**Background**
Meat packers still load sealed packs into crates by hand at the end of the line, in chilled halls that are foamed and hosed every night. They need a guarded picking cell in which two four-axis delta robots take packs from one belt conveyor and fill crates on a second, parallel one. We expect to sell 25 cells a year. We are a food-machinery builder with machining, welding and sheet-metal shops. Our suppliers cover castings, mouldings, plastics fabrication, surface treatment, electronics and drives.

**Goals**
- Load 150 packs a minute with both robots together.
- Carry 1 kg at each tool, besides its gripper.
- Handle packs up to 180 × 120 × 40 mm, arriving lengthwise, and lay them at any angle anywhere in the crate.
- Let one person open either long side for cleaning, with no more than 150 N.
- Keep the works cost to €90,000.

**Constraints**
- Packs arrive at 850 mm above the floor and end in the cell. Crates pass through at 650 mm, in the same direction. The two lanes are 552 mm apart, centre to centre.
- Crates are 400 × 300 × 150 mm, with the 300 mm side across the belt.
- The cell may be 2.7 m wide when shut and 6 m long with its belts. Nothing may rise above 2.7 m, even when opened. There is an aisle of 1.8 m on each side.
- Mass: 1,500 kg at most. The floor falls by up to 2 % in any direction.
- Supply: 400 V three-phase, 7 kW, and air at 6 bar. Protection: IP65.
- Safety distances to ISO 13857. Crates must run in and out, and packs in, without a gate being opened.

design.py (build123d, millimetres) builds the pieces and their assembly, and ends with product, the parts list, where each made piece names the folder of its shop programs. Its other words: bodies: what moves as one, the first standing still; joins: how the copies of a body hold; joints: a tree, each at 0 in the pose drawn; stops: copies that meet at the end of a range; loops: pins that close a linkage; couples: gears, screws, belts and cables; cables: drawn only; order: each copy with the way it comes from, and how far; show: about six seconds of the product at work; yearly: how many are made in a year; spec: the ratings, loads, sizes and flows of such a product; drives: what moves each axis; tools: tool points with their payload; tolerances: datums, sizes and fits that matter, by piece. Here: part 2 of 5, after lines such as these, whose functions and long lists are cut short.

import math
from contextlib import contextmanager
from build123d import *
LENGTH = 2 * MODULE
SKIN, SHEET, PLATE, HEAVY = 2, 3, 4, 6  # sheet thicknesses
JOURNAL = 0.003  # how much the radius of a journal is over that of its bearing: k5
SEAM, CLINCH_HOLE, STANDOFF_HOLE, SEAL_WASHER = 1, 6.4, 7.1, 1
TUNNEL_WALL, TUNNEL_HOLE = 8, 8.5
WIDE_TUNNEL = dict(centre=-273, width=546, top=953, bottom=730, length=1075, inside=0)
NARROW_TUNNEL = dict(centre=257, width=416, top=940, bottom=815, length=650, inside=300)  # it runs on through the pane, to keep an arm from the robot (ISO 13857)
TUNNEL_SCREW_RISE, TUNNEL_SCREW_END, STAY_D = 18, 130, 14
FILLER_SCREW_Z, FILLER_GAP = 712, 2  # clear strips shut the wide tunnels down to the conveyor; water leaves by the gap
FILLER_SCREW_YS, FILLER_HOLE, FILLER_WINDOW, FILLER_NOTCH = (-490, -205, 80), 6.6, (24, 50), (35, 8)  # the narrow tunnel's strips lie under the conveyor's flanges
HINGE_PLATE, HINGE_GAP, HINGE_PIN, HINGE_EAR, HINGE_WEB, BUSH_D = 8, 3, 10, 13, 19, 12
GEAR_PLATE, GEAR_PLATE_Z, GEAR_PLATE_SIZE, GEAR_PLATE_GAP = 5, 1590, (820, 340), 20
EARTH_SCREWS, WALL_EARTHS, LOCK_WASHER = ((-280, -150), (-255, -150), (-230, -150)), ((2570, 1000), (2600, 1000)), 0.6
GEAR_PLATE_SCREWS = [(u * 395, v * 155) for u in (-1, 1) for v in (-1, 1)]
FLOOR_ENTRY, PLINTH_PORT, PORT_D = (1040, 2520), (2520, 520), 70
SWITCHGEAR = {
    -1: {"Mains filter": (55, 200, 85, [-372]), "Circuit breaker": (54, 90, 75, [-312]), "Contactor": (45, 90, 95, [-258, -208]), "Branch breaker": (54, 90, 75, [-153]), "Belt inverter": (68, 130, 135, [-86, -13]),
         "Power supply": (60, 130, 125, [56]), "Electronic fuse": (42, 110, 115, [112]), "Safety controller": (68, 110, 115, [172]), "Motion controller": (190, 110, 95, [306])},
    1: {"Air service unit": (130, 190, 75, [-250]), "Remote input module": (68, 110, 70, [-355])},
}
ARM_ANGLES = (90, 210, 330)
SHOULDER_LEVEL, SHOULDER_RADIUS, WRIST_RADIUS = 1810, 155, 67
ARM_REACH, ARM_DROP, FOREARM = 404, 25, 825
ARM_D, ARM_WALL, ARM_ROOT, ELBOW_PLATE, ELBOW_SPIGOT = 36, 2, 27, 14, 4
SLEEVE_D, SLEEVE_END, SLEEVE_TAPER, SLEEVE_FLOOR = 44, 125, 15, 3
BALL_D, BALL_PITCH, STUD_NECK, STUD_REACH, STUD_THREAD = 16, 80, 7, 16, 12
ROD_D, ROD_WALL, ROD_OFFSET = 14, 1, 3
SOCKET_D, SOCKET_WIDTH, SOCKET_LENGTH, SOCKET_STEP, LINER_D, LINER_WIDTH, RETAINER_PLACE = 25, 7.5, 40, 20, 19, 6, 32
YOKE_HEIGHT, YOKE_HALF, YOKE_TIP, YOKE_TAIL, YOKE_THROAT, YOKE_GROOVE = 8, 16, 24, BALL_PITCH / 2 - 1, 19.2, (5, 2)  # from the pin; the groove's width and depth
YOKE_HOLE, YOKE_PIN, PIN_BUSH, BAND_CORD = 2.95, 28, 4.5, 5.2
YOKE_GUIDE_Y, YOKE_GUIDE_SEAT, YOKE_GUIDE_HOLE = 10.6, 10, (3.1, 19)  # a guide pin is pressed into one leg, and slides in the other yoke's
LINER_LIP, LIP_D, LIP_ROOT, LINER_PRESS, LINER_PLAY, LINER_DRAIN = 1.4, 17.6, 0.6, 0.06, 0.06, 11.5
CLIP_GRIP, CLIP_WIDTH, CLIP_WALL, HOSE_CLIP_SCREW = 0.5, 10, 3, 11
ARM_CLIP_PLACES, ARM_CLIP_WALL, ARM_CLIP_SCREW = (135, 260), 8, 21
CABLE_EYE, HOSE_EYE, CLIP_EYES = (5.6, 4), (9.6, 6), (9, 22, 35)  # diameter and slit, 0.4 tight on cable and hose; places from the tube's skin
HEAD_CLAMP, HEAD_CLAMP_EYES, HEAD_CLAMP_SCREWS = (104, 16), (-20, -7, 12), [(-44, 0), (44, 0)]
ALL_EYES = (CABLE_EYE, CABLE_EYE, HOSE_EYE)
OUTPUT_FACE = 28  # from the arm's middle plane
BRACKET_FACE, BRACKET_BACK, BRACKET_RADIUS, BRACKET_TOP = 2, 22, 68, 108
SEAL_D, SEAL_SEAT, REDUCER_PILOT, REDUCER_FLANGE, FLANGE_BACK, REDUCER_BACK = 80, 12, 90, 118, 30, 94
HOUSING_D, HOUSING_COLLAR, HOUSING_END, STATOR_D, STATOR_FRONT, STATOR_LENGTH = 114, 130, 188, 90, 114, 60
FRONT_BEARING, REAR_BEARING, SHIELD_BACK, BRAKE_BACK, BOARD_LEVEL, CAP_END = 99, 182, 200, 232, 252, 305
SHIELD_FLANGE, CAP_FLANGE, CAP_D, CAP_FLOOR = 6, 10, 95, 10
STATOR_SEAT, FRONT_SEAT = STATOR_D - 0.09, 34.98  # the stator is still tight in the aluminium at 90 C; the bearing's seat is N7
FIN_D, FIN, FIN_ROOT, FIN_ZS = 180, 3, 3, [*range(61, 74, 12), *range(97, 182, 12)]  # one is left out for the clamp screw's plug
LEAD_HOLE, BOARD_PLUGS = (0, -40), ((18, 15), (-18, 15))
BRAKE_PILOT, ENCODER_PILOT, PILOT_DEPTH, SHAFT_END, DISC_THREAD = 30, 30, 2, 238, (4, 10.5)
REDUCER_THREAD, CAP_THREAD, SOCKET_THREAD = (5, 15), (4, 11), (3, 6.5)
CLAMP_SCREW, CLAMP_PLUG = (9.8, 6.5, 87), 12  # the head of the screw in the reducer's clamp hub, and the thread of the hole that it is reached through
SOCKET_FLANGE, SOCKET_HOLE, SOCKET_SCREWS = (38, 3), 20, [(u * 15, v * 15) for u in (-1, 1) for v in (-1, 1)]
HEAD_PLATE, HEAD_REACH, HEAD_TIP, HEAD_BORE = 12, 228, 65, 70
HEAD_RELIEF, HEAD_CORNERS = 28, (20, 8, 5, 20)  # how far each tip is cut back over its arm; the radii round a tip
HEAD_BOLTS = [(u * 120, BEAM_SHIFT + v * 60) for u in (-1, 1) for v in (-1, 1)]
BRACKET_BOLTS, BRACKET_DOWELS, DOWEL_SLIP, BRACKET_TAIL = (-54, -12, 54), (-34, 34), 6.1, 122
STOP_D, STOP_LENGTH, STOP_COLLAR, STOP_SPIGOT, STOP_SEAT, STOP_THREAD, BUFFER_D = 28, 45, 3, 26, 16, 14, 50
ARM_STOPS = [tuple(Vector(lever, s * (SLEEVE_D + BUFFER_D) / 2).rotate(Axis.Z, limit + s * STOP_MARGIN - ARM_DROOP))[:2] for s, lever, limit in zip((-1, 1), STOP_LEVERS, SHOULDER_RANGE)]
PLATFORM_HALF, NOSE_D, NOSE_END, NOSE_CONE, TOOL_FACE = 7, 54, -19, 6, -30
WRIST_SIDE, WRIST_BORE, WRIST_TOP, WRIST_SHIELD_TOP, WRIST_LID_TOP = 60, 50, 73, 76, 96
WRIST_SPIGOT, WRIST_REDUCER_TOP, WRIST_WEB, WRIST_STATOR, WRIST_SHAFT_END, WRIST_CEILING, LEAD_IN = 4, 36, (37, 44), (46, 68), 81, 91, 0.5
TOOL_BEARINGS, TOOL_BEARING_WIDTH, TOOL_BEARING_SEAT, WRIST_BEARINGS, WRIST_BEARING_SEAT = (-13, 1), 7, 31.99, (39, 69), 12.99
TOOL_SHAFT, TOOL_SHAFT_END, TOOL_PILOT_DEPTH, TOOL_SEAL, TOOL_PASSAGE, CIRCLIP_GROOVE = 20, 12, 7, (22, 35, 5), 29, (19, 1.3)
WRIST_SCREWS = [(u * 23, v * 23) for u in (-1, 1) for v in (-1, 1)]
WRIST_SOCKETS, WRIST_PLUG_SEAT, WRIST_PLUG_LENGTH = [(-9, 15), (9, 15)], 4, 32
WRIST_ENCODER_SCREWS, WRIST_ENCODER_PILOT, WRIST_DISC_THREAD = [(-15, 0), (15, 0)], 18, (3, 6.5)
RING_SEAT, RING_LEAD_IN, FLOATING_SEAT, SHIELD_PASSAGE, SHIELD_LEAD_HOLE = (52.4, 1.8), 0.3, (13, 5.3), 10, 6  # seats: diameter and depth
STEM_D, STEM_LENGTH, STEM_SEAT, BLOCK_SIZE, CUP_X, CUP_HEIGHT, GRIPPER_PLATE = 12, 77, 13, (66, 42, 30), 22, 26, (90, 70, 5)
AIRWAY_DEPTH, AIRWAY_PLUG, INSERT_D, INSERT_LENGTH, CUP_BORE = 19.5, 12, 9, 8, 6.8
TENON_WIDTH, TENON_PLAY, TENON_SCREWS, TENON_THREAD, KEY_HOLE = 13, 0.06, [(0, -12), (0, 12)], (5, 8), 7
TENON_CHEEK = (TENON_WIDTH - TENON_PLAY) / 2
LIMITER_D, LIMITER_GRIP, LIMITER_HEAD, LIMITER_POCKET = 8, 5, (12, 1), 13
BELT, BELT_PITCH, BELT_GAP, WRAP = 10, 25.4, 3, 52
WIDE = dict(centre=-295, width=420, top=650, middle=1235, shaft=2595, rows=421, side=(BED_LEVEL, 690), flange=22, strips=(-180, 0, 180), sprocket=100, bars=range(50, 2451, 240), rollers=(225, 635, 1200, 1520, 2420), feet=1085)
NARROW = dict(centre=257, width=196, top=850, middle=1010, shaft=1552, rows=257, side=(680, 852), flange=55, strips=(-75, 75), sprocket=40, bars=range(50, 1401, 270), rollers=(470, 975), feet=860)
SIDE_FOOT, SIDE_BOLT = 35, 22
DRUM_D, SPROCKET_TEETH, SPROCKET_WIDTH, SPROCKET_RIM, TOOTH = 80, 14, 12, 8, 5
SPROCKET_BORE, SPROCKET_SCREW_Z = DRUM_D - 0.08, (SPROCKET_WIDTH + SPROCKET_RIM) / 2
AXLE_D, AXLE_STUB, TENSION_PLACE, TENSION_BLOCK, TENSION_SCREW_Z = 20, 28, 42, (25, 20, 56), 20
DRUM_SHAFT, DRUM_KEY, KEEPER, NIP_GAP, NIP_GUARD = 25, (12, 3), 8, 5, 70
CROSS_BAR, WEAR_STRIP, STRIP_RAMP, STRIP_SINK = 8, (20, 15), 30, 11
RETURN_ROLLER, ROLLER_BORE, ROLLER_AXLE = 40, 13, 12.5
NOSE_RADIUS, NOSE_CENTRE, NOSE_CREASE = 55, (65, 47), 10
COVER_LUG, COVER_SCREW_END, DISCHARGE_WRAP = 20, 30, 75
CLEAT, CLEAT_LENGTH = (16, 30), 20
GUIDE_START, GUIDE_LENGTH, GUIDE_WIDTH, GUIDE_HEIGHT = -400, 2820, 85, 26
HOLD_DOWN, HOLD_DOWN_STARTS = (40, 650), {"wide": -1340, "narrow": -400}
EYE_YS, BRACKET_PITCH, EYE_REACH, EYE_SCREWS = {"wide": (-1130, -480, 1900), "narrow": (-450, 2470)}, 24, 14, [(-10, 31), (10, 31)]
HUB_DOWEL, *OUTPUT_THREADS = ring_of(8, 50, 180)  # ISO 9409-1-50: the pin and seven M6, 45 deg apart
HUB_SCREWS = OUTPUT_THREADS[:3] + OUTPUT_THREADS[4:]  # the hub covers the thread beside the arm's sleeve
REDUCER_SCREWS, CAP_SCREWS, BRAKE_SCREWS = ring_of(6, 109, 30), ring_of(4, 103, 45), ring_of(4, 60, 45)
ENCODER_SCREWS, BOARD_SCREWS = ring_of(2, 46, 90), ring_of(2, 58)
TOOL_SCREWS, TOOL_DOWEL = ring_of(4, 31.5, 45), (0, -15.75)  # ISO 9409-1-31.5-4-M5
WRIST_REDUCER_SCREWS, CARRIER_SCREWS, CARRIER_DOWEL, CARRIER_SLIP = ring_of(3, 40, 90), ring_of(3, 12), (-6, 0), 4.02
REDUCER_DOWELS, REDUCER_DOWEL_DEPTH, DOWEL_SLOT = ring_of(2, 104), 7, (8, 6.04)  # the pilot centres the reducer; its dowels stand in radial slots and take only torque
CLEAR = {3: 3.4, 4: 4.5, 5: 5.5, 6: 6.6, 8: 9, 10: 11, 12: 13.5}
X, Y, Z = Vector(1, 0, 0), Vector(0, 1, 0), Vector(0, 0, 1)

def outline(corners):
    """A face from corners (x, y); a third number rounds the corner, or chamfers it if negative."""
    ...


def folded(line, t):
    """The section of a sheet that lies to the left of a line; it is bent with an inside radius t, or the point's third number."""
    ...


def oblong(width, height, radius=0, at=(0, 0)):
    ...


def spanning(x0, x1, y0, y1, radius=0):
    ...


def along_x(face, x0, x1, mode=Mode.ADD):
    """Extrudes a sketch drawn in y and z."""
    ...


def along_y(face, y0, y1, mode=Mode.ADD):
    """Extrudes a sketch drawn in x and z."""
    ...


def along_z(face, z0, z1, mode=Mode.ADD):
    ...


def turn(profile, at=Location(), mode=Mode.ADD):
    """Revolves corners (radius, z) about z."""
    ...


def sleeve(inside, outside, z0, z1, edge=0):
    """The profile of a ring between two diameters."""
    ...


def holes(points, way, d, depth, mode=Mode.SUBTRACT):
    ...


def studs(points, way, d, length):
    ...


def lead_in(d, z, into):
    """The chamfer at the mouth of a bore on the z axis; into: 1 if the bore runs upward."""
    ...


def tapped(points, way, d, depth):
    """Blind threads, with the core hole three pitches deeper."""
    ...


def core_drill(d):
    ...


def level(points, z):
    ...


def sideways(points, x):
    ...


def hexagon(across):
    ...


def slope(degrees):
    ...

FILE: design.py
def unit_screws(height):
    return [(0, s * (height / 2 + 7)) for s in (-1, 1)]


def gear_plate(side):
    with BuildPart() as plate:
        along_z(oblong(*GEAR_PLATE_SIZE, 6), 0, GEAR_PLATE)
        holes(level(GEAR_PLATE_SCREWS, 0), Z, CLEAR[6], GEAR_PLATE)
        holes([(x, y, 0) for _, high, _, places in SWITCHGEAR[side].values() for x in places for _, y in unit_screws(high)], Z, 5, GEAR_PLATE)
        if side < 0:
            holes(level(EARTH_SCREWS, 0), Z, 5, GEAR_PLATE)
    return plate.part


def make_switchgear_plate():
    return gear_plate(-1)


def make_valve_plate():
    return gear_plate(1)


# ---- Conveyors: the origin lies midway between the two shafts; the frames' seams are pickled and passivated with paste ----
def inner(belt):
    return belt["width"] / 2 + BELT_GAP


def shaft_level(belt):
    return belt["top"] - BELT - WRAP


def setback(belt):
    """How far the tail shaft stands back in its slot with a new belt of whole rows. It has 25 or more to go before the belt meets its cover; a row takes 12.7."""
    return 2 * belt["shaft"] - belt["rows"] * BELT_PITCH / 2 + math.pi * (WRAP + TOOTH)


def cover_line(belt):
    """The outer face of an end cover, from its lower edge up, about the shaft."""
    if belt is NARROW:
        return [(14, -84), (78, -20), (78, 37)]
    (y, z), r = NOSE_CENTRE, NOSE_RADIUS
    return [(y + r - NOSE_CREASE - 108, -108), (y + r, NOSE_CREASE), (y + r, z + r, r - SKIN), (y - 40, z + r)]


def discharge_line():
    """It follows the belt too closely for a finger, and ends below it, so that the crates run on."""
    out, r, low = Vector(1, -1).normalized(), WRAP + BELT + 4 + SKIN, cover_line(WIDE)[0][1]
    tip = out.rotate(Axis.Z, DISCHARGE_WRAP / 2) * (r / math.cos(math.radians(DISCHARGE_WRAP / 2)))
    end = (out * r + Z.cross(out) * 12).rotate(Axis.Z, DISCHARGE_WRAP)
    return [(r * math.sqrt(2) + low, low), (tip.X, tip.Y, r - SKIN), (end.X, end.Y)]


def covers(belt):
    """The cover at each end. The narrow belt ends inside the guard, where a cover would only wedge packs."""
    return {-1: (f"{belt_name(belt).capitalize()} end cover", cover_line(belt)), **({1: ("Discharge cover", discharge_line())} if belt is WIDE else {})}


def cover_screw(line):
    """The place of the cover's screws, and the way out from there."""
    a, b = (Vector(0, *c[:2]) for c in line[:2])
    up = (b - a).normalized()
    return a + up * COVER_SCREW_END, up.cross(X)


def flange_holes(belt):
    """Distances from the middle at which brackets and fillers are screwed to the top flange."""
    places = [*EYE_YS[belt_name(belt)], *(y for _, ys in tunnel_places(belt) for y in ys if belt is WIDE)]
    return [abs(y - belt["middle"]) + s * BRACKET_PITCH / 2 for y in places for s in (-1, 1)] + [belt["middle"] - y for y in FILLER_SCREW_YS if belt is NARROW]


def belt_name(belt):
    return "wide" if belt is WIDE else "narrow"


def tunnel_places(belt):
    """The middle of each tunnel over this belt, and its brackets."""
    t = WIDE_TUNNEL if belt is WIDE else NARROW_TUNNEL
    middles = [-t["length"] / 2 - SEAM, LENGTH + t["length"] / 2 + SEAM][: 2 if belt is WIDE else 1]
    return [(m, [m + s * (t["length"] / 2 - TUNNEL_SCREW_END) for s in (-1, 1)]) for m in middles]


def flange_screw(belt):
    return inner(belt) + belt["flange"] - 7


def feet(belt):
    return [belt["middle"] + s * belt["feet"] for s in (-1, 1)]


def roller_level():
    return -WRAP - BELT - RETURN_ROLLER / 2


def conveyor_side(belt):
    """Half the length of one side, with its end."""
    with BuildPart() as side:
        x, end, (low, high) = inner(belt), belt["shaft"], (z - shaft_level(belt) for z in belt["side"])
        (foot, _), (tip, tip_z, *_), *_ = cover_line(belt)
        flanges, rise = end + min(foot, 10) - 12, cover_line(belt)[0][1]
        lower = low + 3 * SHEET
        along_y(folded([(x + belt["flange"], high), (x, high), (x, lower)], SHEET), 0, flanges)
        along_y(folded([(x, lower), (x, low), (x + SIDE_FOOT, low)], SHEET), 0, belt["feet"] + 40)
        nose = [(end + tip, tip_z, 4), (end + tip, high, NOSE_RADIUS if belt is WIDE else 40)]
        along_x(outline([(flanges, lower), (end + foot + lower - rise, lower), *nose, (flanges + SHEET, high), (flanges + SHEET, high - 3 * SHEET), (flanges, high - 3 * SHEET)]), x, x + SHEET)
        along_x(spanning(end - 50, end + 200, -AXLE_D / 2 - 0.2, AXLE_D / 2 + 0.2, 8), x, x + SHEET, Mode.SUBTRACT)
        holes([(x, tension_y(belt), s * TENSION_SCREW_Z) for s in (-1, 1)], X, 6, SHEET)
        holes([(x, y, roller_level()) for y in belt["rollers"]], X, CLEAR[6], SHEET)
        holes([(x + SIDE_BOLT, belt["feet"], low)], Z, CLEAR[8], SHEET)
        holes([(flange_screw(belt), y, high) for y in flange_holes(belt)], -Z, 5, SHEET)
    return side.part


def make_wide_side():
    return conveyor_side(WIDE)


def make_mirrored_wide_side():
    return mirror(conveyor_side(WIDE), Plane.YZ)


def make_narrow_side():
    return conveyor_side(NARROW)


def make_mirrored_narrow_side():
    return mirror(conveyor_side(NARROW), Plane.YZ)


def cross_bar(belt):
    with BuildPart() as bar:
        half, (width, height) = WEAR_STRIP[0] / 2 + 0.2, WEAR_STRIP
        top, seat = WRAP - 7, WRAP - height
        notches = [c for x in belt["strips"][::-1] for c in ((x + half, top), (x + half, seat), (x - half, seat), (x - half, top))]
        along_y(outline([(-inner(belt), top - 38), (inner(belt), top - 38), (inner(belt), top), *notches, (-inner(belt), top)]), -CROSS_BAR / 2, CROSS_BAR / 2)
        tapped([(x, 0, seat) for x in belt["strips"]], -Z, 4, 8)
    return bar.part


def make_wide_cross_bar():
    return cross_bar(WIDE)


def make_narrow_cross_bar():
    return cross_bar(NARROW)


def wear_strip(belt):
    with BuildPart() as strip:
        (width, height), end = WEAR_STRIP, belt["bars"][-1]
        along_x(outline([(6, -height), (end + 50, -height), (end + 50 - height * slope(STRIP_RAMP), 0), (6 + height * slope(STRIP_RAMP), 0)]), -width / 2, width / 2)
        holes([(0, belt["bars"][0], 0)], -Z, CLEAR[4], height)  # held at one end only, so that it can grow
        turn([(0, 0), (STRIP_SINK / 2, 0), (0, -STRIP_SINK / 2)], Pos(0, belt["bars"][0], 0), Mode.SUBTRACT)
    return strip.part


def make_wide_wear_strip():
    return wear_strip(WIDE)


def make_narrow_wear_strip():
    return wear_strip(NARROW)


def end_cover(belt, line):
    with BuildPart() as cover:
        place, out = cover_screw(line)
        along_x(folded(line, SKIN), -inner(belt) + 0.5, inner(belt) - 0.5)
        holes([place + X * s * (inner(belt) - COVER_LUG / 2) for s in (-1, 1)], -out, CLEAR[5], SKIN)
    return cover.part


def make_wide_end_cover():
    return end_cover(WIDE, cover_line(WIDE))


def make_discharge_cover():
    return end_cover(WIDE, discharge_line())


def nip_guard(belt):
    """It shuts the mouth between the returning belt and the infeed cover."""
    with BuildPart() as guard:
        (edge, low), top = cover_line(belt)[0], -WRAP - BELT - NIP_GAP
        along_x(folded([(edge - SHEET, low), (edge - SHEET, top), (edge - NIP_GUARD, top)], SKIN), -inner(belt), inner(belt))
    return guard.part


def make_wide_nip_guard():
    return nip_guard(WIDE)


def make_narrow_nip_guard():
    return nip_guard(NARROW)


def make_cable_cleat():
    with BuildPart() as cleat:
        half, high = CLEAT[0] / 2, CLEAT[1]
        along_z(spanning(-half, half, 0, high), -CLEAT_LENGTH / 2, CLEAT_LENGTH / 2)
        along_z(spanning(SKIN - half, half - SKIN, SKIN, high), -CLEAT_LENGTH / 2, CLEAT_LENGTH / 2, Mode.SUBTRACT)
    return cleat.part


def make_narrow_end_cover():
    return end_cover(NARROW, cover_line(NARROW))


def make_cover_lug():
    with BuildPart() as tab:
        along_z(oblong(COVER_LUG, 30), -HEAVY, 0)
        holes([(0, 0, 0)], -Z, 5, HEAVY)
    return tab.part


def make_side_guide():
    with BuildPart() as guide:
        along_y(folded([(GUIDE_WIDTH, GUIDE_HEIGHT), (0, GUIDE_HEIGHT), (0, 0)], SKIN), -GUIDE_LENGTH / 2, GUIDE_LENGTH / 2)
    return guide.part


def make_hold_down():
    with BuildPart() as strip:
        width, length = HOLD_DOWN
        along_z(outline([(0, -length / 2), (0, length / 2), (-width, length / 2, 6), (-width, -length / 2, 6)]), 0, SHEET)
    return strip.part


def make_tension_block():
    with BuildPart() as block:
        wide, long, high = TENSION_BLOCK
        along_x(oblong(long, high), 0, wide)
        holes([(0, 0, s * TENSION_SCREW_Z) for s in (-1, 1)], X, CLEAR[6], wide)
        holes([(wide / 2, -long / 2, 0)], Y, CLEAR[8], long)
    return block.part


def make_keeper_plate():
    """It holds the drum motor's shaft by its flats."""
    with BuildPart() as plate:
        _, long, high = TENSION_BLOCK
        along_x(spanning(-28, TENSION_PLACE + long + 2, -high / 2 - 4, high / 2 + 4, 8), 0, KEEPER)
        along_x(oblong(DRUM_SHAFT + 0.3, AXLE_D + 0.2, 2), 0, KEEPER, Mode.SUBTRACT)
        holes([(0, TENSION_PLACE + long / 2, s * TENSION_SCREW_Z) for s in (-1, 1)], X, CLEAR[6], KEEPER)
    return plate.part


def drum_half(belt):
    return belt["width"] / 2 - 6


def tension_x(belt):
    return inner(belt) + SHEET + TENSION_BLOCK[0] / 2


def tension_y(belt):
    return belt["shaft"] + TENSION_PLACE + TENSION_BLOCK[1] / 2


def tail_drum(belt):
    with BuildPart() as drum:
        turn(sleeve(DRUM_D - 4, DRUM_D, -drum_half(belt), drum_half(belt)))
    return drum.part


def make_wide_tail_drum():
    return tail_drum(WIDE)


def make_narrow_tail_drum():
    return tail_drum(NARROW)


def make_drum_hub():
    with BuildPart() as hub:  # seat for a 6004 bearing
        bore = DRUM_D / 2 - 2.1
        turn([(18, -14), (bore, -14, -1), (bore, 0), (DRUM_D / 2, 0), (DRUM_D / 2, 3, -0.5), (41.99 / 2, 3, -0.5), (41.99 / 2, -9), (18, -9)])
    return hub.part


def tail_axle(belt):
    with BuildPart() as axle:
        shoulder, end = drum_half(belt) - 9, inner(belt) + AXLE_STUB
        half = [(12.5, shoulder, -0.3), (AXLE_D / 2 - 0.01, shoulder), (AXLE_D / 2 - 0.01, end, -1), (0, end)]
        turn([*((r, -z, *c) for r, z, *c in half[::-1]), *half])
        holes([(0, -AXLE_D / 2, s * tension_x(belt)) for s in (-1, 1)], Y, 8, AXLE_D)
    return axle.part


def make_wide_tail_axle():
    return tail_axle(WIDE)


def make_narrow_tail_axle():
    return tail_axle(NARROW)


def make_sprocket_ring():
    with BuildPart() as sprocket:
        half, tooth = SPROCKET_WIDTH / 2, ((WRAP, -6, 3.5), (WRAP + TOOTH - 0.3, -2, 1), (WRAP + TOOTH - 0.3, 2, 1), (WRAP, 6, 3.5))
        along_z(outline([(*tuple((Rot(0, 0, 360 * k / SPROCKET_TEETH) * Pos(x, y)).position)[:2], r) for k in range(SPROCKET_TEETH) for x, y, r in tooth]), -half, half)
        studs([(0, 0, half)], Z, 2 * WRAP - 0.1, SPROCKET_RIM)  # the belt lies on this rim
        r, top = SPROCKET_BORE / 2, half + SPROCKET_RIM
        turn([(0, -half), (r, -half), (r, top - 0.5), (r + 0.5, top), (0, top)], mode=Mode.SUBTRACT)
        holes([(-WRAP, 0, SPROCKET_SCREW_Z)], X, 4, WRAP)  # for the set screw
        along_z(oblong(2 * DRUM_KEY[1] + 7, DRUM_KEY[0] + 0.1, 3.2, (DRUM_D / 2, 0)), -half, top, Mode.SUBTRACT)  # keyway: its round corners lie beyond the drum's key
    return sprocket.part


def return_roller(belt):
    with BuildPart() as roller:
        turn(sleeve(ROLLER_BORE, RETURN_ROLLER, -inner(belt) + 0.8, inner(belt) - 0.8))
    return roller.part


def make_wide_return_roller():
    return return_roller(WIDE)


def make_narrow_return_roller():
    return return_roller(NARROW)


def roller_axle(belt):
    with BuildPart() as axle:
        turn(sleeve(0, ROLLER_AXLE, -inner(belt), inner(belt)))
        for s in (-1, 1):
            tapped([(0, 0, s * inner(belt))], -Z * s, 6, 12)
    return axle.part


def make_wide_roller_axle():
    return roller_axle(WIDE)


def make_narrow_roller_axle():
    return roller_axle(NARROW)


def flange_bracket(reach, height, screws, d):
    """An angle that is screwed to a side's top flange; its upright ends that far out from the screws."""
    with BuildPart() as bracket:
        along_y(folded([(-8, 0), (reach, 0), (reach, height)], SHEET), -20, 20)
        holes([(0, s * BRACKET_PITCH / 2, 0) for s in (-1, 1)], Z, CLEAR[5], SHEET)
        holes(sideways(screws, reach), -X, d, SHEET)
    return bracket.part


def tunnel_reach(side):
    t = WIDE_TUNNEL
    return side * (t["centre"] - WIDE["centre"]) + t["width"] / 2 - TUNNEL_WALL - flange_screw(WIDE)


def tunnel_bracket(side):
    rise = WIDE_TUNNEL["bottom"] + TUNNEL_SCREW_RISE - WIDE["side"][1]
    return flange_bracket(tunnel_reach(side), rise + 14, [(0, rise), (0, FILLER_SCREW_Z - WIDE["side"][1])], 6)


def make_short_tunnel_bracket():
    return tunnel_bracket(-1)


def make_long_tunnel_bracket():
    return tunnel_bracket(1)


def make_sensor_bracket():
    return flange_bracket(EYE_REACH, 42, EYE_SCREWS, 4)


def tunnel_stay_length():
    return NARROW_TUNNEL["width"] / 2 - TUNNEL_WALL - inner(NARROW) - SHEET


def make_tunnel_stay():
    with BuildPart() as stay:
        turn(sleeve(0, STAY_D, 0, tunnel_stay_length()))
        tapped([(0, 0, tunnel_stay_length())], -Z, 6, 12)
    return stay.part


# ---- Robot head and shoulder drives ----
def round_the_head(points):
    """Points (along an arm, across it), repeated for the three arms."""
    return [tuple((Rot(0, 0, a) * Pos(u, v)).position)[:2] for a in ARM_ANGLES for u, v in points]


def bracket_row(places):
    return round_the_head([(SHOULDER_RADIUS + x, OUTPUT_FACE + (BRACKET_FACE + BRACKET_BACK) / 2) for x in places])


def make_head_plate():
    """Each tip is cut back beside its drive's bracket, so that the arm and its clips stay clear while the upper buffer is squeezed."""
    with BuildPart() as plate:
        back, face = HEAD_REACH - HEAD_RELIEF, OUTPUT_FACE + BRACKET_FACE
        tip = [(back, -HEAD_TIP - HEAD_RELIEF * math.tan(math.radians(30))), (back, face), (HEAD_REACH, face), (HEAD_REACH, HEAD_TIP)]
        along_z(outline([(*c, r) for c, r in zip(round_the_head(tip), HEAD_CORNERS * len(ARM_ANGLES))]), 0, HEAD_PLATE)
        holes([(0, 0, 0)], Z, HEAD_BORE, HEAD_PLATE)
        holes(level(HEAD_BOLTS, 0), Z, 12, HEAD_PLATE)
        holes(level(HEAD_CLAMP_SCREWS, 0), Z, 5, HEAD_PLATE)
        holes(level(bracket_row(BRACKET_BOLTS), 0), Z, CLEAR[8], HEAD_PLATE)
        holes(level(bracket_row(BRACKET_DOWELS), 0), Z, DOWEL_SLIP, HEAD_PLATE)
    return plate.part


def bracket_outline(top=BRACKET_TOP):
    r = BRACKET_RADIUS
    return outline([(-r, -top), (r, -top), (r, 36, r), (30 - r, BRACKET_TAIL, 20), (-r, BRACKET_TAIL, 20)])


def dowel_slot(place):
    return oblong(*DOWEL_SLOT, DOWEL_SLOT[1] / 2, place)


def make_drive_bracket():
    with BuildPart() as bracket:
        middle = (BRACKET_FACE + BRACKET_BACK) / 2
        along_z(bracket_outline(), BRACKET_FACE, BRACKET_BACK)
        turn([(0, BRACKET_FACE), (SEAL_D / 2 + 0.5, BRACKET_FACE), (SEAL_D / 2, BRACKET_FACE + 0.5), (SEAL_D / 2, SEAL_SEAT), (REDUCER_PILOT / 2, SEAL_SEAT),
              (REDUCER_PILOT / 2, BRACKET_BACK - 0.5), (REDUCER_PILOT / 2 + 0.5, BRACKET_BACK), (0, BRACKET_BACK)], mode=Mode.SUBTRACT)
        holes(level(REDUCER_SCREWS, BRACKET_FACE), Z, CLEAR[5], BRACKET_BACK)
        holes(level(REDUCER_SCREWS, BRACKET_FACE), Z, 10, 7)
        for place in REDUCER_DOWELS:
            along_z(dowel_slot(place), BRACKET_BACK - REDUCER_DOWEL_DEPTH, BRACKET_BACK, Mode.SUBTRACT)
        holes(level(ARM_STOPS, BRACKET_FACE), Z, STOP_SPIGOT, STOP_SEAT)
        holes(level(ARM_STOPS, BRACKET_FACE), Z, CLEAR[8], BRACKET_BACK)
        tapped([(x, -BRACKET_TOP, middle) for x in BRACKET_BOLTS], Y, 8, 16)
        holes([(x, -BRACKET_TOP, middle) for x in BRACKET_DOWELS], Y, 6, 10)
    return bracket.part


def make_stop_post():
    """The spigot takes the blow; an arm at full speed squeezes the buffer by 7 mm, with 5 kN."""
    with BuildPart() as post:
        r, spigot, neck, foot = STOP_D / 2, STOP_SPIGOT / 2 - 0.02, STOP_LENGTH - STOP_COLLAR, 0.5 - STOP_SEAT
        turn([(0, foot), (spigot, foot, -0.5), (spigot, 0), (r, 0, -0.3), (r, neck), (r + STOP_COLLAR, neck), (r + STOP_COLLAR, STOP_LENGTH, -0.5), (0, STOP_LENGTH)])
        tapped([(0, 0, foot)], Z, 8, STOP_THREAD)
    return post.part

def make_drive_housing():
    """Stator and reducer shed their heat through upright fins, which drain and are open to the hose. With cap and bracket that is 3.5 W/K in still air."""
    with BuildPart() as housing:
        mouth, bore, web, iron = BRACKET_BACK + 0.2, STATOR_D / 2 + 0.02, REDUCER_BACK + 2, STATOR_FRONT + STATOR_LENGTH - 6
        fins = [c for z in FIN_ZS for c in ((HOUSING_D / 2, z, FIN_ROOT), (FIN_D / 2, z), (FIN_D / 2, z + FIN), (HOUSING_D / 2, z + FIN, FIN_ROOT))]
        outside = [(HOUSING_COLLAR / 2, mouth, -0.5), (HOUSING_COLLAR / 2, FIN_ZS[0], FIN_ROOT), *fins[1:], (HOUSING_D / 2, HOUSING_END, -0.5)]
        motor = [(bore + 1.6, HOUSING_END, -0.3), (bore + 1.6, HOUSING_END - 2.7), (bore, HOUSING_END - 2.7, -0.3), (bore, iron + 2), (STATOR_SEAT / 2, iron), (STATOR_SEAT / 2, STATOR_FRONT),
                 (bore - 3, STATOR_FRONT), (bore - 3, FRONT_BEARING + 11)]
        seat = [(FRONT_SEAT / 2, FRONT_BEARING + 11, -0.5), (FRONT_SEAT / 2, FRONT_BEARING), (15, FRONT_BEARING), (15, web)]
        gears = [(bore, web), (bore, FLANGE_BACK, -0.5), (REDUCER_FLANGE / 2 + 0.03, FLANGE_BACK), (REDUCER_FLANGE / 2 + 0.03, mouth + 1.4, -0.3), (REDUCER_FLANGE / 2 + 2.7, mouth + 1.4), (REDUCER_FLANGE / 2 + 2.7, mouth)]
        turn(outside + motor + seat + gears)
        along_z(spanning(-FIN_D / 2, FIN_D / 2, BRACKET_RADIUS + 1, FIN_D), FLANGE_BACK, HOUSING_END, Mode.SUBTRACT)  # the fins end level with the bracket, up in the hood
        tapped(level(REDUCER_SCREWS, FLANGE_BACK), Z, *REDUCER_THREAD)
        tapped(level(CAP_SCREWS, HOUSING_END), -Z, *CAP_THREAD)
        holes([CLAMP_SCREW], Y, CLAMP_PLUG, HOUSING_D / 2)
    return housing.part


def make_end_shield():
    with BuildPart() as shield:
        spigot, back, floor = STATOR_D / 2 - 0.01, HOUSING_END + SHIELD_FLANGE, REAR_BEARING + 10.3
        turn([(17.5, REAR_BEARING, -0.5), (spigot, REAR_BEARING, -0.8), (spigot, HOUSING_END), (HOUSING_D / 2, HOUSING_END, -0.5), (HOUSING_D / 2, back, -0.5), (spigot, back),
              (spigot, SHIELD_BACK, -0.8), (BRAKE_PILOT / 2, SHIELD_BACK, -0.5), (BRAKE_PILOT / 2, floor), (17.5, floor)])
        holes(level(CAP_SCREWS, HOUSING_END), Z, CLEAR[4], SHIELD_FLANGE)
        holes(level([LEAD_HOLE], REAR_BEARING), Z, 7, SHIELD_BACK - REAR_BEARING)
        tapped(level(BRAKE_SCREWS, SHIELD_BACK), -Z, 4, 9)
    return shield.part


def make_drive_cap():
    """Over the brake board it has room for a turn of each lead, so that it can be drawn right off before they are unplugged."""
    with BuildPart() as cap:
        mouth, bore, port, ceiling = HOUSING_END + SHIELD_FLANGE, STATOR_D / 2 + 0.02, SOCKET_HOLE / 2, CAP_END - CAP_FLOOR
        socket = [(port + 1.6, CAP_END, -0.3), (port + 1.6, CAP_END - 2.7), (port, CAP_END - 2.7, -0.3), (port, ceiling)]
        turn([(bore + 1.6, mouth, -0.3), (HOUSING_D / 2, mouth, -0.5), (HOUSING_D / 2, mouth + CAP_FLANGE, -0.5), (CAP_D / 2, mouth + CAP_FLANGE), (CAP_D / 2, CAP_END, 5), *socket,
              (bore, ceiling, 2), (bore, mouth + 2.7, -0.3), (bore + 1.6, mouth + 2.7)])
        tapped(level(SOCKET_SCREWS, CAP_END), -Z, *SOCKET_THREAD)
        holes(level(CAP_SCREWS, mouth), Z, CLEAR[4], CAP_FLANGE)
    return cap.part


BRAKE_FLAT = (SHIELD_BACK, SHIELD_BACK + 14)


def make_rotor_shaft():
    with BuildPart() as shaft:
        seat, collar, r = FRONT_BEARING + 10, STATOR_FRONT + STATOR_LENGTH - 6, 8.5 + JOURNAL
        turn([(0, 72), (7, 72, -0.5), (7, FRONT_BEARING - 2), (r, FRONT_BEARING - 2, -0.5), (r, seat), (10.5, seat, -0.3), (10.5, STATOR_FRONT), (12.5, STATOR_FRONT, -0.5), (12.5, collar), (14.5, collar),
              (14.5, collar + 6, -0.5), (10.5, collar + 6), (10.5, REAR_BEARING, -0.3), (r, REAR_BEARING), (r, REAR_BEARING + 12, -0.5), (7, REAR_BEARING + 12), (7, SHIELD_BACK + 14, -0.5),
              (5, SHIELD_BACK + 14), (5, SHAFT_END, -0.5), (0, SHAFT_END)])
        along_z(spanning(6, 8, -7, 7), *BRAKE_FLAT, Mode.SUBTRACT)
        tapped([(0, 0, SHAFT_END)], -Z, *DISC_THREAD)  # for the encoder's disc
    return shaft.part


BOARD_SIZE, BOARD_CORNER, BOARD_HOLE = (68, 48, 1.6), 4, 3.2


def make_brake_board():
    with BuildPart() as board:
        along_z(oblong(*BOARD_SIZE[:2], BOARD_CORNER), 0, BOARD_SIZE[2])
        holes(level(BOARD_SCREWS, 0), Z, BOARD_HOLE, BOARD_SIZE[2])
    return board.part


# ---- Arms ----
HUB_D, HUB_BORE, HUB_FACE, HUB_FLOOR, CAP_GROOVE, CAP_GROOVE_D, CAP_REBATE = 75, 66, -30, 20, (1.5, 4.2), 62.8, 1.5


def make_arm_hub():
    with BuildPart() as hub:
        turn([(0, HUB_FLOOR), (HUB_BORE / 2, HUB_FLOOR, 1), (HUB_BORE / 2, HUB_FACE, -0.5), (HUB_D / 2, HUB_FACE, -0.5), (HUB_D / 2, OUTPUT_FACE, -0.5), (15.7, OUTPUT_FACE), (15.7, OUTPUT_FACE + 4, -0.5), (0, OUTPUT_FACE + 4)])
        holes([(ARM_ROOT, 0, 0)], X, SLEEVE_D + 0.1, 20)
        holes(level(HUB_SCREWS, HUB_FLOOR), Z, CLEAR[6], OUTPUT_FACE - HUB_FLOOR)
        holes(level([HUB_DOWEL], HUB_FLOOR), Z, 6, OUTPUT_FACE - HUB_FLOOR)
    return hub.part


def make_hub_cap():
    with BuildPart() as cap:
        plug, root, (near, far) = HUB_BORE / 2 + 0.045, CAP_GROOVE_D / 2, CAP_GROOVE  # its O-ring seals it, and holds it when it is cold
        rim = [(HUB_D / 2, -5, 2), (HUB_D / 2, -CAP_REBATE), (HUB_D / 2 - 2.5, -CAP_REBATE), (HUB_D / 2 - 2.5, 0)]  # a screwdriver in this rebate levers it off
        turn([(0, -5), *rim, (plug, 0), (plug, near), (root, near), (root, far), (plug, far), (plug, 5.7, -0.5), (0, 5.7)])
    return cap.part


def make_arm_sleeve():
    """It is welded to the hub, and the tube is bonded into it: the weld sees 19 MPa at rated torque, the unwelded tube 39."""
    with BuildPart() as root:
        r, bore, floor = SLEEVE_D / 2, ARM_D / 2 + 0.1, ARM_ROOT + SLEEVE_FLOOR
        turn([(bore - ARM_WALL, ARM_ROOT), (r, ARM_ROOT, -0.5), (r, SLEEVE_END - SLEEVE_TAPER), (bore + 1.5, SLEEVE_END), (bore, SLEEVE_END, -0.5), (bore, floor), (bore - ARM_WALL, floor)])
    return root.part


def make_arm_tube():
    with BuildPart() as tube:
        turn(sleeve(ARM_D - 2 * ARM_WALL, ARM_D, ARM_ROOT + SLEEVE_FLOOR, ARM_REACH - ELBOW_PLATE / 2))
    return tube.part


def make_elbow_plate():
    with BuildPart() as plate:
        half, bar, r = ELBOW_PLATE / 2, BALL_PITCH / 2 - STUD_REACH, ARM_D / 2 + 1
        side = [(bar, -ARM_DROP - half), (bar, -ARM_DROP + 9, 4), (r, -8, 8), (r, r, r)]
        along_z(outline([*side, *((-x, *rest) for x, *rest in side[::-1])]), -half, half)
        studs([(0, 0, -half)], -Z, ARM_D - 2 * ARM_WALL - 0.2, ELBOW_SPIGOT)  # spigot in the tube
        holes([(0, 0, -half - ELBOW_SPIGOT)], Z, 27, ELBOW_PLATE + 1)
        for s in (-1, 1):
            tapped([(s * bar, -ARM_DROP, 0)], -X * s, 8, STUD_THREAD + 2)
    return plate.part


def stud_profile(r=BALL_D / 2):
    neck, blend, end = STUD_NECK / 2, 2, STUD_REACH + STUD_THREAD
    wrap = math.acos((neck + blend) / (r + blend))  # how far the ball reaches past its equator
    ball = [(0, -r), (r, -r, r), (r, r * math.tan(wrap / 2), r), (neck, (r + blend) * math.sin(wrap) - blend * math.tan(wrap / 2), blend), (neck, 9.5, blend), (6.5, 12)]
    return [*ball, (6.5, STUD_REACH), (3.1, STUD_REACH), (3.1, STUD_REACH + 2.5), (4, STUD_REACH + 2.5), (4, end, -0.8), (0, end)]


def make_ball_stud():
    with BuildPart() as stud:
        turn(stud_profile())
        for s in (-1, 1):  # spanner flats
            along_z(spanning(s * 5.5, s * 8, -7, 7), 10, STUD_REACH, Mode.SUBTRACT)
    return stud.part


def socket_profile():
    r, rod, spigot = SOCKET_D / 2, ROD_D / 2, ROD_D / 2 - ROD_WALL - 0.05
    angle = math.acos(rod / r)
    return [(0, -r), (r, -r, r), (r, r * math.tan(angle / 2), r), (rod, r * math.sin(angle)), (rod, SOCKET_LENGTH), (spigot, SOCKET_LENGTH), (spigot, SOCKET_LENGTH + 6, -0.5), (0, SOCKET_LENGTH + 6)]


def make_socket():
    """The ball's centre is the origin; the rod's axis lies a little outside it, so that the shank joins the ring near its middle."""
    with BuildPart() as socket:
        turn(socket_profile(), Pos(ROD_OFFSET, 0, 0))
        for x0, x1 in ((-SOCKET_D, 0), (SOCKET_WIDTH, SOCKET_D)):
            along_z(spanning(x0, x1, -SOCKET_D, SOCKET_D), -SOCKET_D, SOCKET_STEP, Mode.SUBTRACT)
        holes([(0, 0, 0)], X, LINER_D, LINER_WIDTH)
        holes([(0, 0, 0)], X, LINER_D - 4, SOCKET_WIDTH)  # a worn liner is pushed out through here
        holes([(0, -ROD_D, RETAINER_PLACE)], Y, PIN_BUSH, 2 * ROD_D)
    return socket.part


def make_liner():
    """A closed ring, bored wider by what the press takes. Its thin lip then has a mouth of 15.8: it clicks over the ball with 50 N, and leaves it 47 degrees of swing."""
    with BuildPart() as liner:
        r = (LINER_D + LINER_PRESS) / 2
        turn([(0, -LINER_LIP), (LIP_D / 2, -LINER_LIP), (LIP_D / 2, LIP_ROOT, 0.4), (r, LIP_ROOT), (r, LINER_WIDTH, -0.5), (0, LINER_WIDTH)])
        Sphere((BALL_D + LINER_PLAY + LINER_PRESS) / 2, mode=Mode.SUBTRACT)
        holes([(0, 0, 0)], Z, LINER_DRAIN, LINER_WIDTH)
    return liner.part


def make_forearm_tube():
    with BuildPart() as tube:
        turn(sleeve(ROD_D - 2 * ROD_WALL, ROD_D, SOCKET_LENGTH, FOREARM - SOCKET_LENGTH))
    return tube.part


def yoke_outline(inset=0, tail=YOKE_TAIL):
    half, tip = YOKE_HALF - inset, YOKE_TIP - inset
    return [(-tail, -half, 1), (tip, -half, half), (tip, half, half), (-tail, half, 1)]


def make_retainer_yoke():
    """It rocks on its pin about a socket's shank, and carries the band in its groove; x points away from the other rod.
    Two yokes slide on each other's guide pins as one frame: they pass the band's pull on to the balls, and hold both rods square within half a degree."""
    with BuildPart() as yoke:
        (width, depth), gap, half = YOKE_GROOVE, ROD_D / 2 + 0.2, YOKE_HEIGHT / 2
        throat = [(-YOKE_TAIL, gap, 1), (YOKE_THROAT, gap, gap), (YOKE_THROAT, -gap, gap), (-YOKE_TAIL, -gap, 1)]
        along_z(outline(yoke_outline() + throat), -half, half)
        along_z(outline([*yoke_outline(-depth, 2 * YOKE_TAIL), *yoke_outline(depth, 2 * YOKE_TAIL)[::-1]]), -width / 2, width / 2, Mode.SUBTRACT)
        holes([(0, -YOKE_HALF, 0)], Y, YOKE_HOLE, 2 * YOKE_HALF)
        holes([(-YOKE_TAIL, YOKE_GUIDE_Y, 0)], X, YOKE_HOLE, YOKE_GUIDE_SEAT)
        holes([(-YOKE_TAIL, -YOKE_GUIDE_Y, 0)], X, *YOKE_GUIDE_HOLE)
    return yoke.part


def slit_eyes(places, sizes):
    for x, (d, slit) in zip(places, sizes):
        holes([(x, 0, -CLIP_WIDTH / 2)], Z, d, CLIP_WIDTH)
        along_z(oblong(slit, 12, 0, (x, 6)), -CLIP_WIDTH / 2, CLIP_WIDTH / 2, Mode.SUBTRACT)


def clip_half(d, wall=CLIP_WALL):
    return (d - CLIP_GRIP) / 2 + wall


def clip_on(d, eyes, screw_x=0, wall=CLIP_WALL):
    """Snaps over a tube of this diameter and grips it; each cable or hose is pressed into a slit eye of its own size, which grips it too."""
    with BuildPart() as clip:
        r, mouth, half, h = (d - CLIP_GRIP) / 2, d / 2 - 0.8, clip_half(d, wall), CLIP_WIDTH / 2
        barb, places = math.sqrt(r * r - mouth * mouth), [d / 2 + x for x in CLIP_EYES[: len(eyes)]]
        tip = -screw_x - 5 if screw_x else -barb - 2.5
        side = [(tip, half, 1), (0.6 * r + 3, half, 0.6 * r + 2), (r + 5, 8, 4), (places[-1] + 8, 8, 8)]
        along_z(outline([*side, *((x, -y, c) for x, y, c in side[::-1])]), -h, h)
        holes([(0, 0, -h)], Z, 2 * r, CLIP_WIDTH)
        along_z(outline([(-barb, -mouth), (-barb, mouth), (-barb - 3, mouth + 1), (tip - r, mouth + 1), (tip - r, -mouth - 1), (-barb - 3, -mouth - 1)]), -h, h, Mode.SUBTRACT)
        slit_eyes(places, eyes)
        if screw_x:
            holes([(-screw_x, -half, 0)], Y, CLEAR[4], 2 * half)
    return clip.part


def make_rod_clip():
    return clip_on(ROD_D, [CABLE_EYE, CABLE_EYE])


def make_hose_clip():
    return clip_on(ROD_D, [HOSE_EYE], HOSE_CLIP_SCREW)


def make_arm_clip():
    """The tube spreads its jaws; a screw across the mouth draws them parallel again, which clamps the clip and keeps it captive."""
    return clip_on(ARM_D, ALL_EYES, ARM_CLIP_SCREW, ARM_CLIP_WALL)


def make_head_clamp():
    """It grips both cables and the hose where they leave the head plate, so that each loop below keeps its length."""
    with BuildPart() as clamp:
        along_z(oblong(*HEAD_CLAMP, 6), -CLIP_WIDTH / 2, CLIP_WIDTH / 2)
        slit_eyes(HEAD_CLAMP_EYES, ALL_EYES)
        holes(level(HEAD_CLAMP_SCREWS, -CLIP_WIDTH / 2), Z, CLEAR[5], CLIP_WIDTH)
    return clamp.part


# ---- Platform, axis 4 and gripper ----
def wrist_studs():
    """The face on which each ball stud seats, and the way into it."""
    return [(Vector(WRIST_RADIUS, s * (BALL_PITCH / 2 - STUD_REACH)).rotate(Axis.Z, a), (-Y * s).rotate(Axis.Z, a)) for a in ARM_ANGLES for s in (-1, 1)]


def wrist_spigot(z, out):
    r, tip = WRIST_BORE / 2 - 0.02, z + out * WRIST_SPIGOT
    turn([(0, z), (r, z), (r, tip, -LEAD_IN), (0, tip)])


def wrist_mouth(z, into):
    """The seat of an O-ring round a spigot, and the lead-ins to it and to the bore."""
    r, seat, floor, c = WRIST_BORE / 2, RING_SEAT[0] / 2, z + into * RING_SEAT[1], RING_LEAD_IN
    turn([(0, z), (seat + c, z), (seat, z + into * c), (seat, floor), (r + c, floor), (r, floor + into * c), (0, floor + into * c)], mode=Mode.SUBTRACT)


def make_platform():
    with BuildPart() as platform:
        bar, tip, h = BALL_PITCH / 2 - STUD_REACH, WRIST_RADIUS + PLATFORM_HALF, PLATFORM_HALF
        star = round_the_head([(35, -bar), (tip, -bar), (tip, bar), (35, bar), (21.5, 37.2)])
        along_z(outline([(*c, r) for c, r in zip(star, (8, 0, 0, 8, 20) * 3)]), -h, h)
        wrist_spigot(h, 1)
        turn([(0, NOSE_END), (NOSE_D / 2, NOSE_END, -NOSE_CONE), (NOSE_D / 2, -h), (0, -h)])
        lower, upper = TOOL_BEARINGS
        holes([(0, 0, lower)], Z, TOOL_PASSAGE, upper - lower)
        for mouth, floor, d in ((NOSE_END, lower - 1, TOOL_SEAL[1]), (lower - 1, lower + TOOL_BEARING_WIDTH, TOOL_BEARING_SEAT), (h + WRIST_SPIGOT, upper, TOOL_BEARING_SEAT)):  # seal and bearing seats
            holes([(0, 0, min(mouth, floor))], Z, d, abs(floor - mouth))
            lead_in(d, mouth, math.copysign(1, floor - mouth))
        holes(level(WRIST_SCREWS, -h), Z, CLEAR[4], 2 * h)
        tapped(level(WRIST_REDUCER_SCREWS, h + WRIST_SPIGOT), -Z, 3, 10)
        for place, way in wrist_studs():
            tapped([place], way, 8, STUD_THREAD + 2)
    return platform.part


def make_wrist_housing():
    with BuildPart() as housing:
        (web, floor), stator = WRIST_WEB, WRIST_STATOR[0]
        along_z(oblong(WRIST_SIDE, WRIST_SIDE, 6), PLATFORM_HALF, WRIST_TOP)
        for z0, z1, d in ((PLATFORM_HALF, web, WRIST_BORE), (web, floor, 11), (WRIST_BEARINGS[0], floor, WRIST_BEARING_SEAT), (floor, stator, WRIST_BORE - 4), (stator, WRIST_TOP, WRIST_BORE)):
            holes([(0, 0, z0)], Z, d, z1 - z0)
        wrist_mouth(PLATFORM_HALF, 1)
        wrist_mouth(WRIST_TOP, -1)
        lead_in(WRIST_BEARING_SEAT, floor, -1)
        tapped(level(WRIST_SCREWS, PLATFORM_HALF), Z, 4, 8)
        tapped(level(WRIST_SCREWS, WRIST_TOP), -Z, 4, 15)
    return housing.part


def make_wrist_shield():
    """It carries the motor's upper bearing, and on top the encoder, which is fitted in the open."""
    with BuildPart() as shield:
        under, top = WRIST_TOP - WRIST_SPIGOT, WRIST_SHIELD_TOP + WRIST_SPIGOT
        along_z(oblong(WRIST_SIDE, WRIST_SIDE, 6), WRIST_TOP, WRIST_SHIELD_TOP)
        wrist_spigot(WRIST_TOP, -1)
        wrist_spigot(WRIST_SHIELD_TOP, 1)
        for z, into, d, depth in ((under, 1, *FLOATING_SEAT), (top, -1, WRIST_ENCODER_PILOT, PILOT_DEPTH)):
            holes([(0, 0, z)], Z * into, d, depth)
            lead_in(d, z, into)
        for points, d in (([(0, 0)], SHIELD_PASSAGE), (WRIST_SOCKETS[:1], SHIELD_LEAD_HOLE), (WRIST_ENCODER_SCREWS, 3), (WRIST_SCREWS, CLEAR[4])):
            holes(level(points, under), Z, d, top - under)
    return shield.part


def make_wrist_lid():
    with BuildPart() as lid:
        along_z(oblong(WRIST_SIDE, WRIST_SIDE, 6), WRIST_SHIELD_TOP, WRIST_LID_TOP)
        chamfer(lid.edges().group_by(Axis.Z)[-1], 1)
        holes([(0, 0, WRIST_SHIELD_TOP)], Z, WRIST_BORE, WRIST_CEILING - WRIST_SHIELD_TOP)  # room for the encoder and the leads
        wrist_mouth(WRIST_SHIELD_TOP, 1)
        holes(level(WRIST_SCREWS, WRIST_LID_TOP), -Z, CLEAR[4], WRIST_LID_TOP - WRIST_SHIELD_TOP)
        holes(level(WRIST_SCREWS, WRIST_LID_TOP), -Z, 8, 4)
        holes(level(WRIST_SOCKETS, WRIST_LID_TOP), -Z, 12, WRIST_LID_TOP - WRIST_CEILING)  # tapped M12 x 1
    return lid.part


WRIST_SHAFT_FLAT, PINION_SEAT, PINION_FLAT = (26, 36), 5, 2  # the pinion's seat slips through the bearing


def make_wrist_shaft():
    with BuildPart() as shaft:
        (lower, upper), r, seat = WRIST_BEARINGS, 3 + JOURNAL, PINION_SEAT / 2 + JOURNAL
        nose = [(0, WRIST_SHAFT_FLAT[0]), (seat, WRIST_SHAFT_FLAT[0], -0.3), (seat, lower - 1), (r, lower - 1, -0.3)]
        turn([*nose, (r, lower + 5), (4, lower + 5), (4, WRIST_STATOR[0]), (6, WRIST_STATOR[0]), (6, WRIST_STATOR[0] + 2), (5, WRIST_STATOR[0] + 2),
              (5, WRIST_STATOR[1], -0.3), (4, WRIST_STATOR[1]), (4, upper, -0.3), (r, upper), (r, WRIST_SHAFT_END, -0.3), (0, WRIST_SHAFT_END)])
        along_z(spanning(PINION_FLAT, 4, -4, 4), *WRIST_SHAFT_FLAT, Mode.SUBTRACT)
        tapped([(0, 0, WRIST_SHAFT_END)], -Z, *WRIST_DISC_THREAD)  # for the encoder's disc
    return shaft.part


def tool_flange_profile():
    back, (lower, upper), r, land, floor = TOOL_FACE + 10, TOOL_BEARINGS, TOOL_SHAFT / 2 + JOURNAL, TOOL_SEAL[0] / 2, TOOL_FACE + TOOL_PILOT_DEPTH
    clip, (root, width) = upper + TOOL_BEARING_WIDTH, CIRCLIP_GROOVE
    groove = [(r, clip), (root / 2, clip), (root / 2, clip + width), (r, clip + width)]
    return [(0, floor), (10, floor), (10, TOOL_FACE, -0.3), (20, TOOL_FACE, -0.5), (20, back, -0.5), (land, back), (land, lower, -0.3), (r, lower), *groove, (r, TOOL_SHAFT_END, -0.5), (0, TOOL_SHAFT_END)]


def make_tool_flange():
    """Its shaft is dowelled and bolted to the reducer's output flange."""
    with BuildPart() as flange:
        turn(tool_flange_profile())
        holes(level([*TOOL_SCREWS, TOOL_DOWEL], TOOL_FACE), Z, 5, 10)  # ISO 9409-1-31.5-4-M5
        holes(level(CARRIER_SCREWS, TOOL_FACE), Z, CLEAR[4], TOOL_SHAFT_END - TOOL_FACE)
        holes(level([CARRIER_DOWEL], TOOL_SHAFT_END), -Z, CARRIER_SLIP, 5)
    return flange.part


GRIPPER_FLANGE, STEM_BLEND = 5, 3


def stem_profile():
    r, foot = STEM_D / 2, STEM_SEAT - STEM_LENGTH
    return [(0, 2.5), (9.97, 2.5, -0.5), (9.97, 0), (20, 0, -0.5), (20, -GRIPPER_FLANGE), (r, -GRIPPER_FLANGE, STEM_BLEND), (r, foot, STEM_BLEND), (20, foot), (20, -STEM_LENGTH), (0, -STEM_LENGTH)]


def make_gripper_stem():
    """Its foot is a tenon across the whole block: the rated torque presses the acetal with 1.5 MPa, the peak with 4.2. The block hangs on two screws in the steel."""
    with BuildPart() as stem:
        turn(stem_profile())
        holes(level(TOOL_SCREWS, 0), -Z, CLEAR[5], GRIPPER_FLANGE)
        holes(level([TOOL_DOWEL], 0), -Z, 5, GRIPPER_FLANGE)
        for s in (-1, 1):
            along_z(spanning(s * TENON_CHEEK, s * 21, -21, 21), -STEM_LENGTH, STEM_SEAT + STEM_BLEND - STEM_LENGTH, Mode.SUBTRACT)
        tapped(level(TENON_SCREWS, -STEM_LENGTH), Z, *TENON_THREAD)
    return stem.part


def make_gripper_block():
    with BuildPart() as block:
        long, wide, high = BLOCK_SIZE
        along_z(oblong(long, wide, 10), -high, 0)
        wall = [(TENON_WIDTH / 2, -STEM_SEAT), (TENON_WIDTH / 2, -LEAD_IN), (TENON_WIDTH / 2 + LEAD_IN, 0)]
        along_y(outline([*wall, *((-x, z) for x, z in wall[::-1])]), -wide / 2, wide / 2, Mode.SUBTRACT)
        holes(level(TENON_SCREWS, -high), Z, LIMITER_D, high)
        holes(level(TENON_SCREWS, -high), Z, LIMITER_POCKET, high - STEM_SEAT - LIMITER_GRIP)
        for x, depth in ((-CUP_X, high), (CUP_X, high - AIRWAY_DEPTH + 2)):  # airways from the hose fitting to both cups
            holes([(x, 0, -high)], Z, INSERT_D, INSERT_LENGTH)
            holes([(x, 0, -high)], Z, CUP_BORE, depth)
        holes([(-CUP_X, 0, 0)], -Z, INSERT_D, INSERT_LENGTH)
        holes([(long / 2, 0, -AIRWAY_DEPTH)], -X, core_drill(5), long / 2 + CUP_X)
        holes([(long / 2, 0, -AIRWAY_DEPTH)], -X, 5, AIRWAY_PLUG)
    return block.part


def make_gripper_plate():
    with BuildPart() as plate:
        along_z(oblong(*GRIPPER_PLATE[:2], 12), -GRIPPER_PLATE[2], 0)
        holes(level([(-CUP_X, 0), (CUP_X, 0)], 0), -Z, CLEAR[8], GRIPPER_PLATE[2])
        holes(level(TENON_SCREWS, 0), -Z, KEY_HOLE, GRIPPER_PLATE[2])  # they pass the key but not the screw's head, so that no screw can fall out
    return plate.part


# ---- Standard parts and bought units ----
def revolved(profile):
    with BuildPart() as part:
        turn(profile)
    return part.part


def screw(d, length, head, key, key_depth):
    with BuildPart() as part:
        turn([(0, -length), (d / 2, -length, -0.1 * d), (d / 2, 0), *head, (0, head[-1][1])])
        along_z(hexagon(key), head[-1][1] - key_depth, head[-1][1], Mode.SUBTRACT)
    return part.part


def make_cap_screw(d, length):
    head, key = {3: (5.5, 2.5), 4: (7, 3), 5: (8.5, 4), 6: (10, 5), 8: (13, 6), 10: (16, 8), 12: (18, 10)}[d]
    return screw(d, length, [(head / 2, 0), (head / 2, d, -0.1 * d)], key, 0.55 * d)


def make_button_screw(d, length):
    head, key = 1.9 * d, 0.6 * d
    return screw(d, length, [(head / 2, 0), (head / 2, 0.1 * d), (0.36 * head, 0.4 * d), (0.62 * key, 0.55 * d)], key, 0.33 * d)


def make_countersunk_screw(d, length):
    with BuildPart() as part:
        turn([(0, -length), (d / 2, -length, -0.1 * d), (d / 2, -0.62 * d), (1.12 * d, 0), (0, 0)])
        along_z(hexagon(2.5), -1.5, 0, Mode.SUBTRACT)
    return part.part


def make_dome_screw():
    return screw(6, 14, [(13, 0), (13, 7, 6), (4, 8)], 5, 4)


def make_shoulder_screw(shoulder):
    with BuildPart() as part:
        r = HINGE_PIN / 2 - 0.015
        turn([(0, -13), (4, -13, -0.8), (4, 0), (r, 0), (r, shoulder), (8, shoulder), (8, shoulder + 7, -0.8), (0, shoulder + 7)])
        along_z(hexagon(5), shoulder + 3, shoulder + 7, Mode.SUBTRACT)
    return part.part


def make_hex_bolt(d, length):
    with BuildPart() as part:
        turn([(0, -length), (d / 2, -length, -0.6), (d / 2, 0), (0, 0)])
        along_z(hexagon(13), 0, 5.3)
    return part.part


def make_set_screw(d, length):
    with BuildPart() as part:
        turn([(0, -length), (d / 2, -length, -0.6), (d / 2, 0), (0, 0)])
        along_z(hexagon(d / 2), -0.4 * d, 0, Mode.SUBTRACT)
    return part.part


def make_dowel(d, length):
    return revolved(sleeve(0, d, 0, length, 0.1 * d))


def make_retainer_band():
    """A ring of 65 x 6, stretched by 36 mm round both yokes: it pulls the sockets onto their balls with 73 N, and 1.6 N more for each mm that they are spread."""
    with BuildPart() as band:
        inset = YOKE_GROOVE[1] + 0.2 - BAND_CORD / 2
        path = oblong(BALL_PITCH + 2 * (YOKE_TIP - inset), 2 * (YOKE_HALF - inset), YOKE_HALF - inset).outer_wire()
        with BuildSketch(Plane(path @ 0, z_dir=path % 0)):
            Circle(BAND_CORD / 2)
        sweep(path=path)
    return band.part


def make_ring(inside, outside, z0, z1):
    return revolved(sleeve(inside, outside, z0, z1))


def make_nyloc_nut(d):
    across, metal, height = {4: (7, 3.2, 5), 6: (10, 5.2, 7), 8: (13, 6.8, 9.2)}[d]
    with BuildPart() as nut:
        along_z(hexagon(across), 0, metal)
        turn([(0, metal), (0.47 * across, metal), (0.4 * across, height), (0, height)])
        holes([(0, 0, 0)], Z, d, height)
    return nut.part


def make_limiter():
    (head, thick), r = LIMITER_HEAD, LIMITER_D / 2 + 0.04
    return revolved([(CLEAR[5] / 2, -thick), (head / 2, -thick), (head / 2, 0), (r, 0), (r, LIMITER_GRIP, -0.3), (CLEAR[5] / 2, LIMITER_GRIP)])


def make_clinch_stud(length):
    return revolved([(0, 0), (3, 0), (3, length, -0.6), (0, length)])


def make_clinch_nut():
    """Closed at the back, so that no water follows its screw."""
    r = CLINCH_HOLE / 2 + 0.03
    return revolved([(2.5, -1.4), (r, -1.4), (r, 0), (5.2, 0), (5.2, 2), (3.2, 2), (3.2, 9.6), (0, 9.6), (0, 7), (2.5, 7)])


def make_drain_plug():
    """Its labyrinth lets water out and no jet in; the labyrinth is left out."""
    with BuildPart() as plug:
        along_z(hexagon(17), 0, 10)
        studs([(0, 0, 0)], -Z, 12, PLATE)
        holes([(0, 0, -PLATE)], Z, 7, PLATE + 6)
    return plug.part


def make_earth_lug():
    with BuildPart() as lug:
        along_z(spanning(-16, 5, -5, 5, 4.5), 0, 1)
        studs([(-7, 0, 3.5)], -X, 6, 9)
        holes([(-9, 0, 3.5)], -X, 4, 7)
        holes([(0, 0, 0)], Z, 5.3, 1)
    return lug.part


def make_grommet(wall):
    r = PORT_D / 2
    return revolved([(r - 6, -wall - 3, 1), (r - 0.5, -wall - 3), (r + 0.7, -wall), (r, -wall), (r, 0), (r + 5, 0), (r + 5, 4, 2), (r - 6, 4, 2)])


BEARINGS = {"6003": (17, 22.8, 35, 10), "6004": (20, 27, 42, 12), "6804": (20, 23.8, 32, 7), "686": (6, 8.2, 13, 5)}


def make_inner_ring(size):
    bore, land, _, width = BEARINGS[size]
    return revolved([(bore / 2, 0, -0.3), (land / 2, 0), (land / 2, width), (bore / 2, width, -0.3)])


def make_outer_ring(size):
    _, land, outside, width = BEARINGS[size]
    return revolved(sleeve(land + 0.1, outside, 0, width, 0.3))


def make_o_ring(bore, cord):
    with BuildPart() as ring:
        Torus((bore + cord) / 2, cord / 2)
    return ring.part


def make_lip_seal(shaft, outside, width):
    lip, case = shaft / 2 - 0.3, outside / 2 + 0.1  # drawn free: the lip presses on the shaft, the case in its bore
    return revolved([(lip, 0.2 * width), (lip + 1, 0), (case, 0), (case, width, -0.4), (case - 1.2, width), (case - 1.2, 0.3 * width), (lip + 1.6, 0.3 * width), (lip + 1, 0.8 * width), (lip, 0.8 * width)])


def make_circlip():
    with BuildPart() as clip:
        turn(sleeve(CIRCLIP_GROOVE[0], 23.4, 0, 1.2))
        along_z(spanning(0, 13, -1, 1), 0, 1.2, Mode.SUBTRACT)
    return clip.part
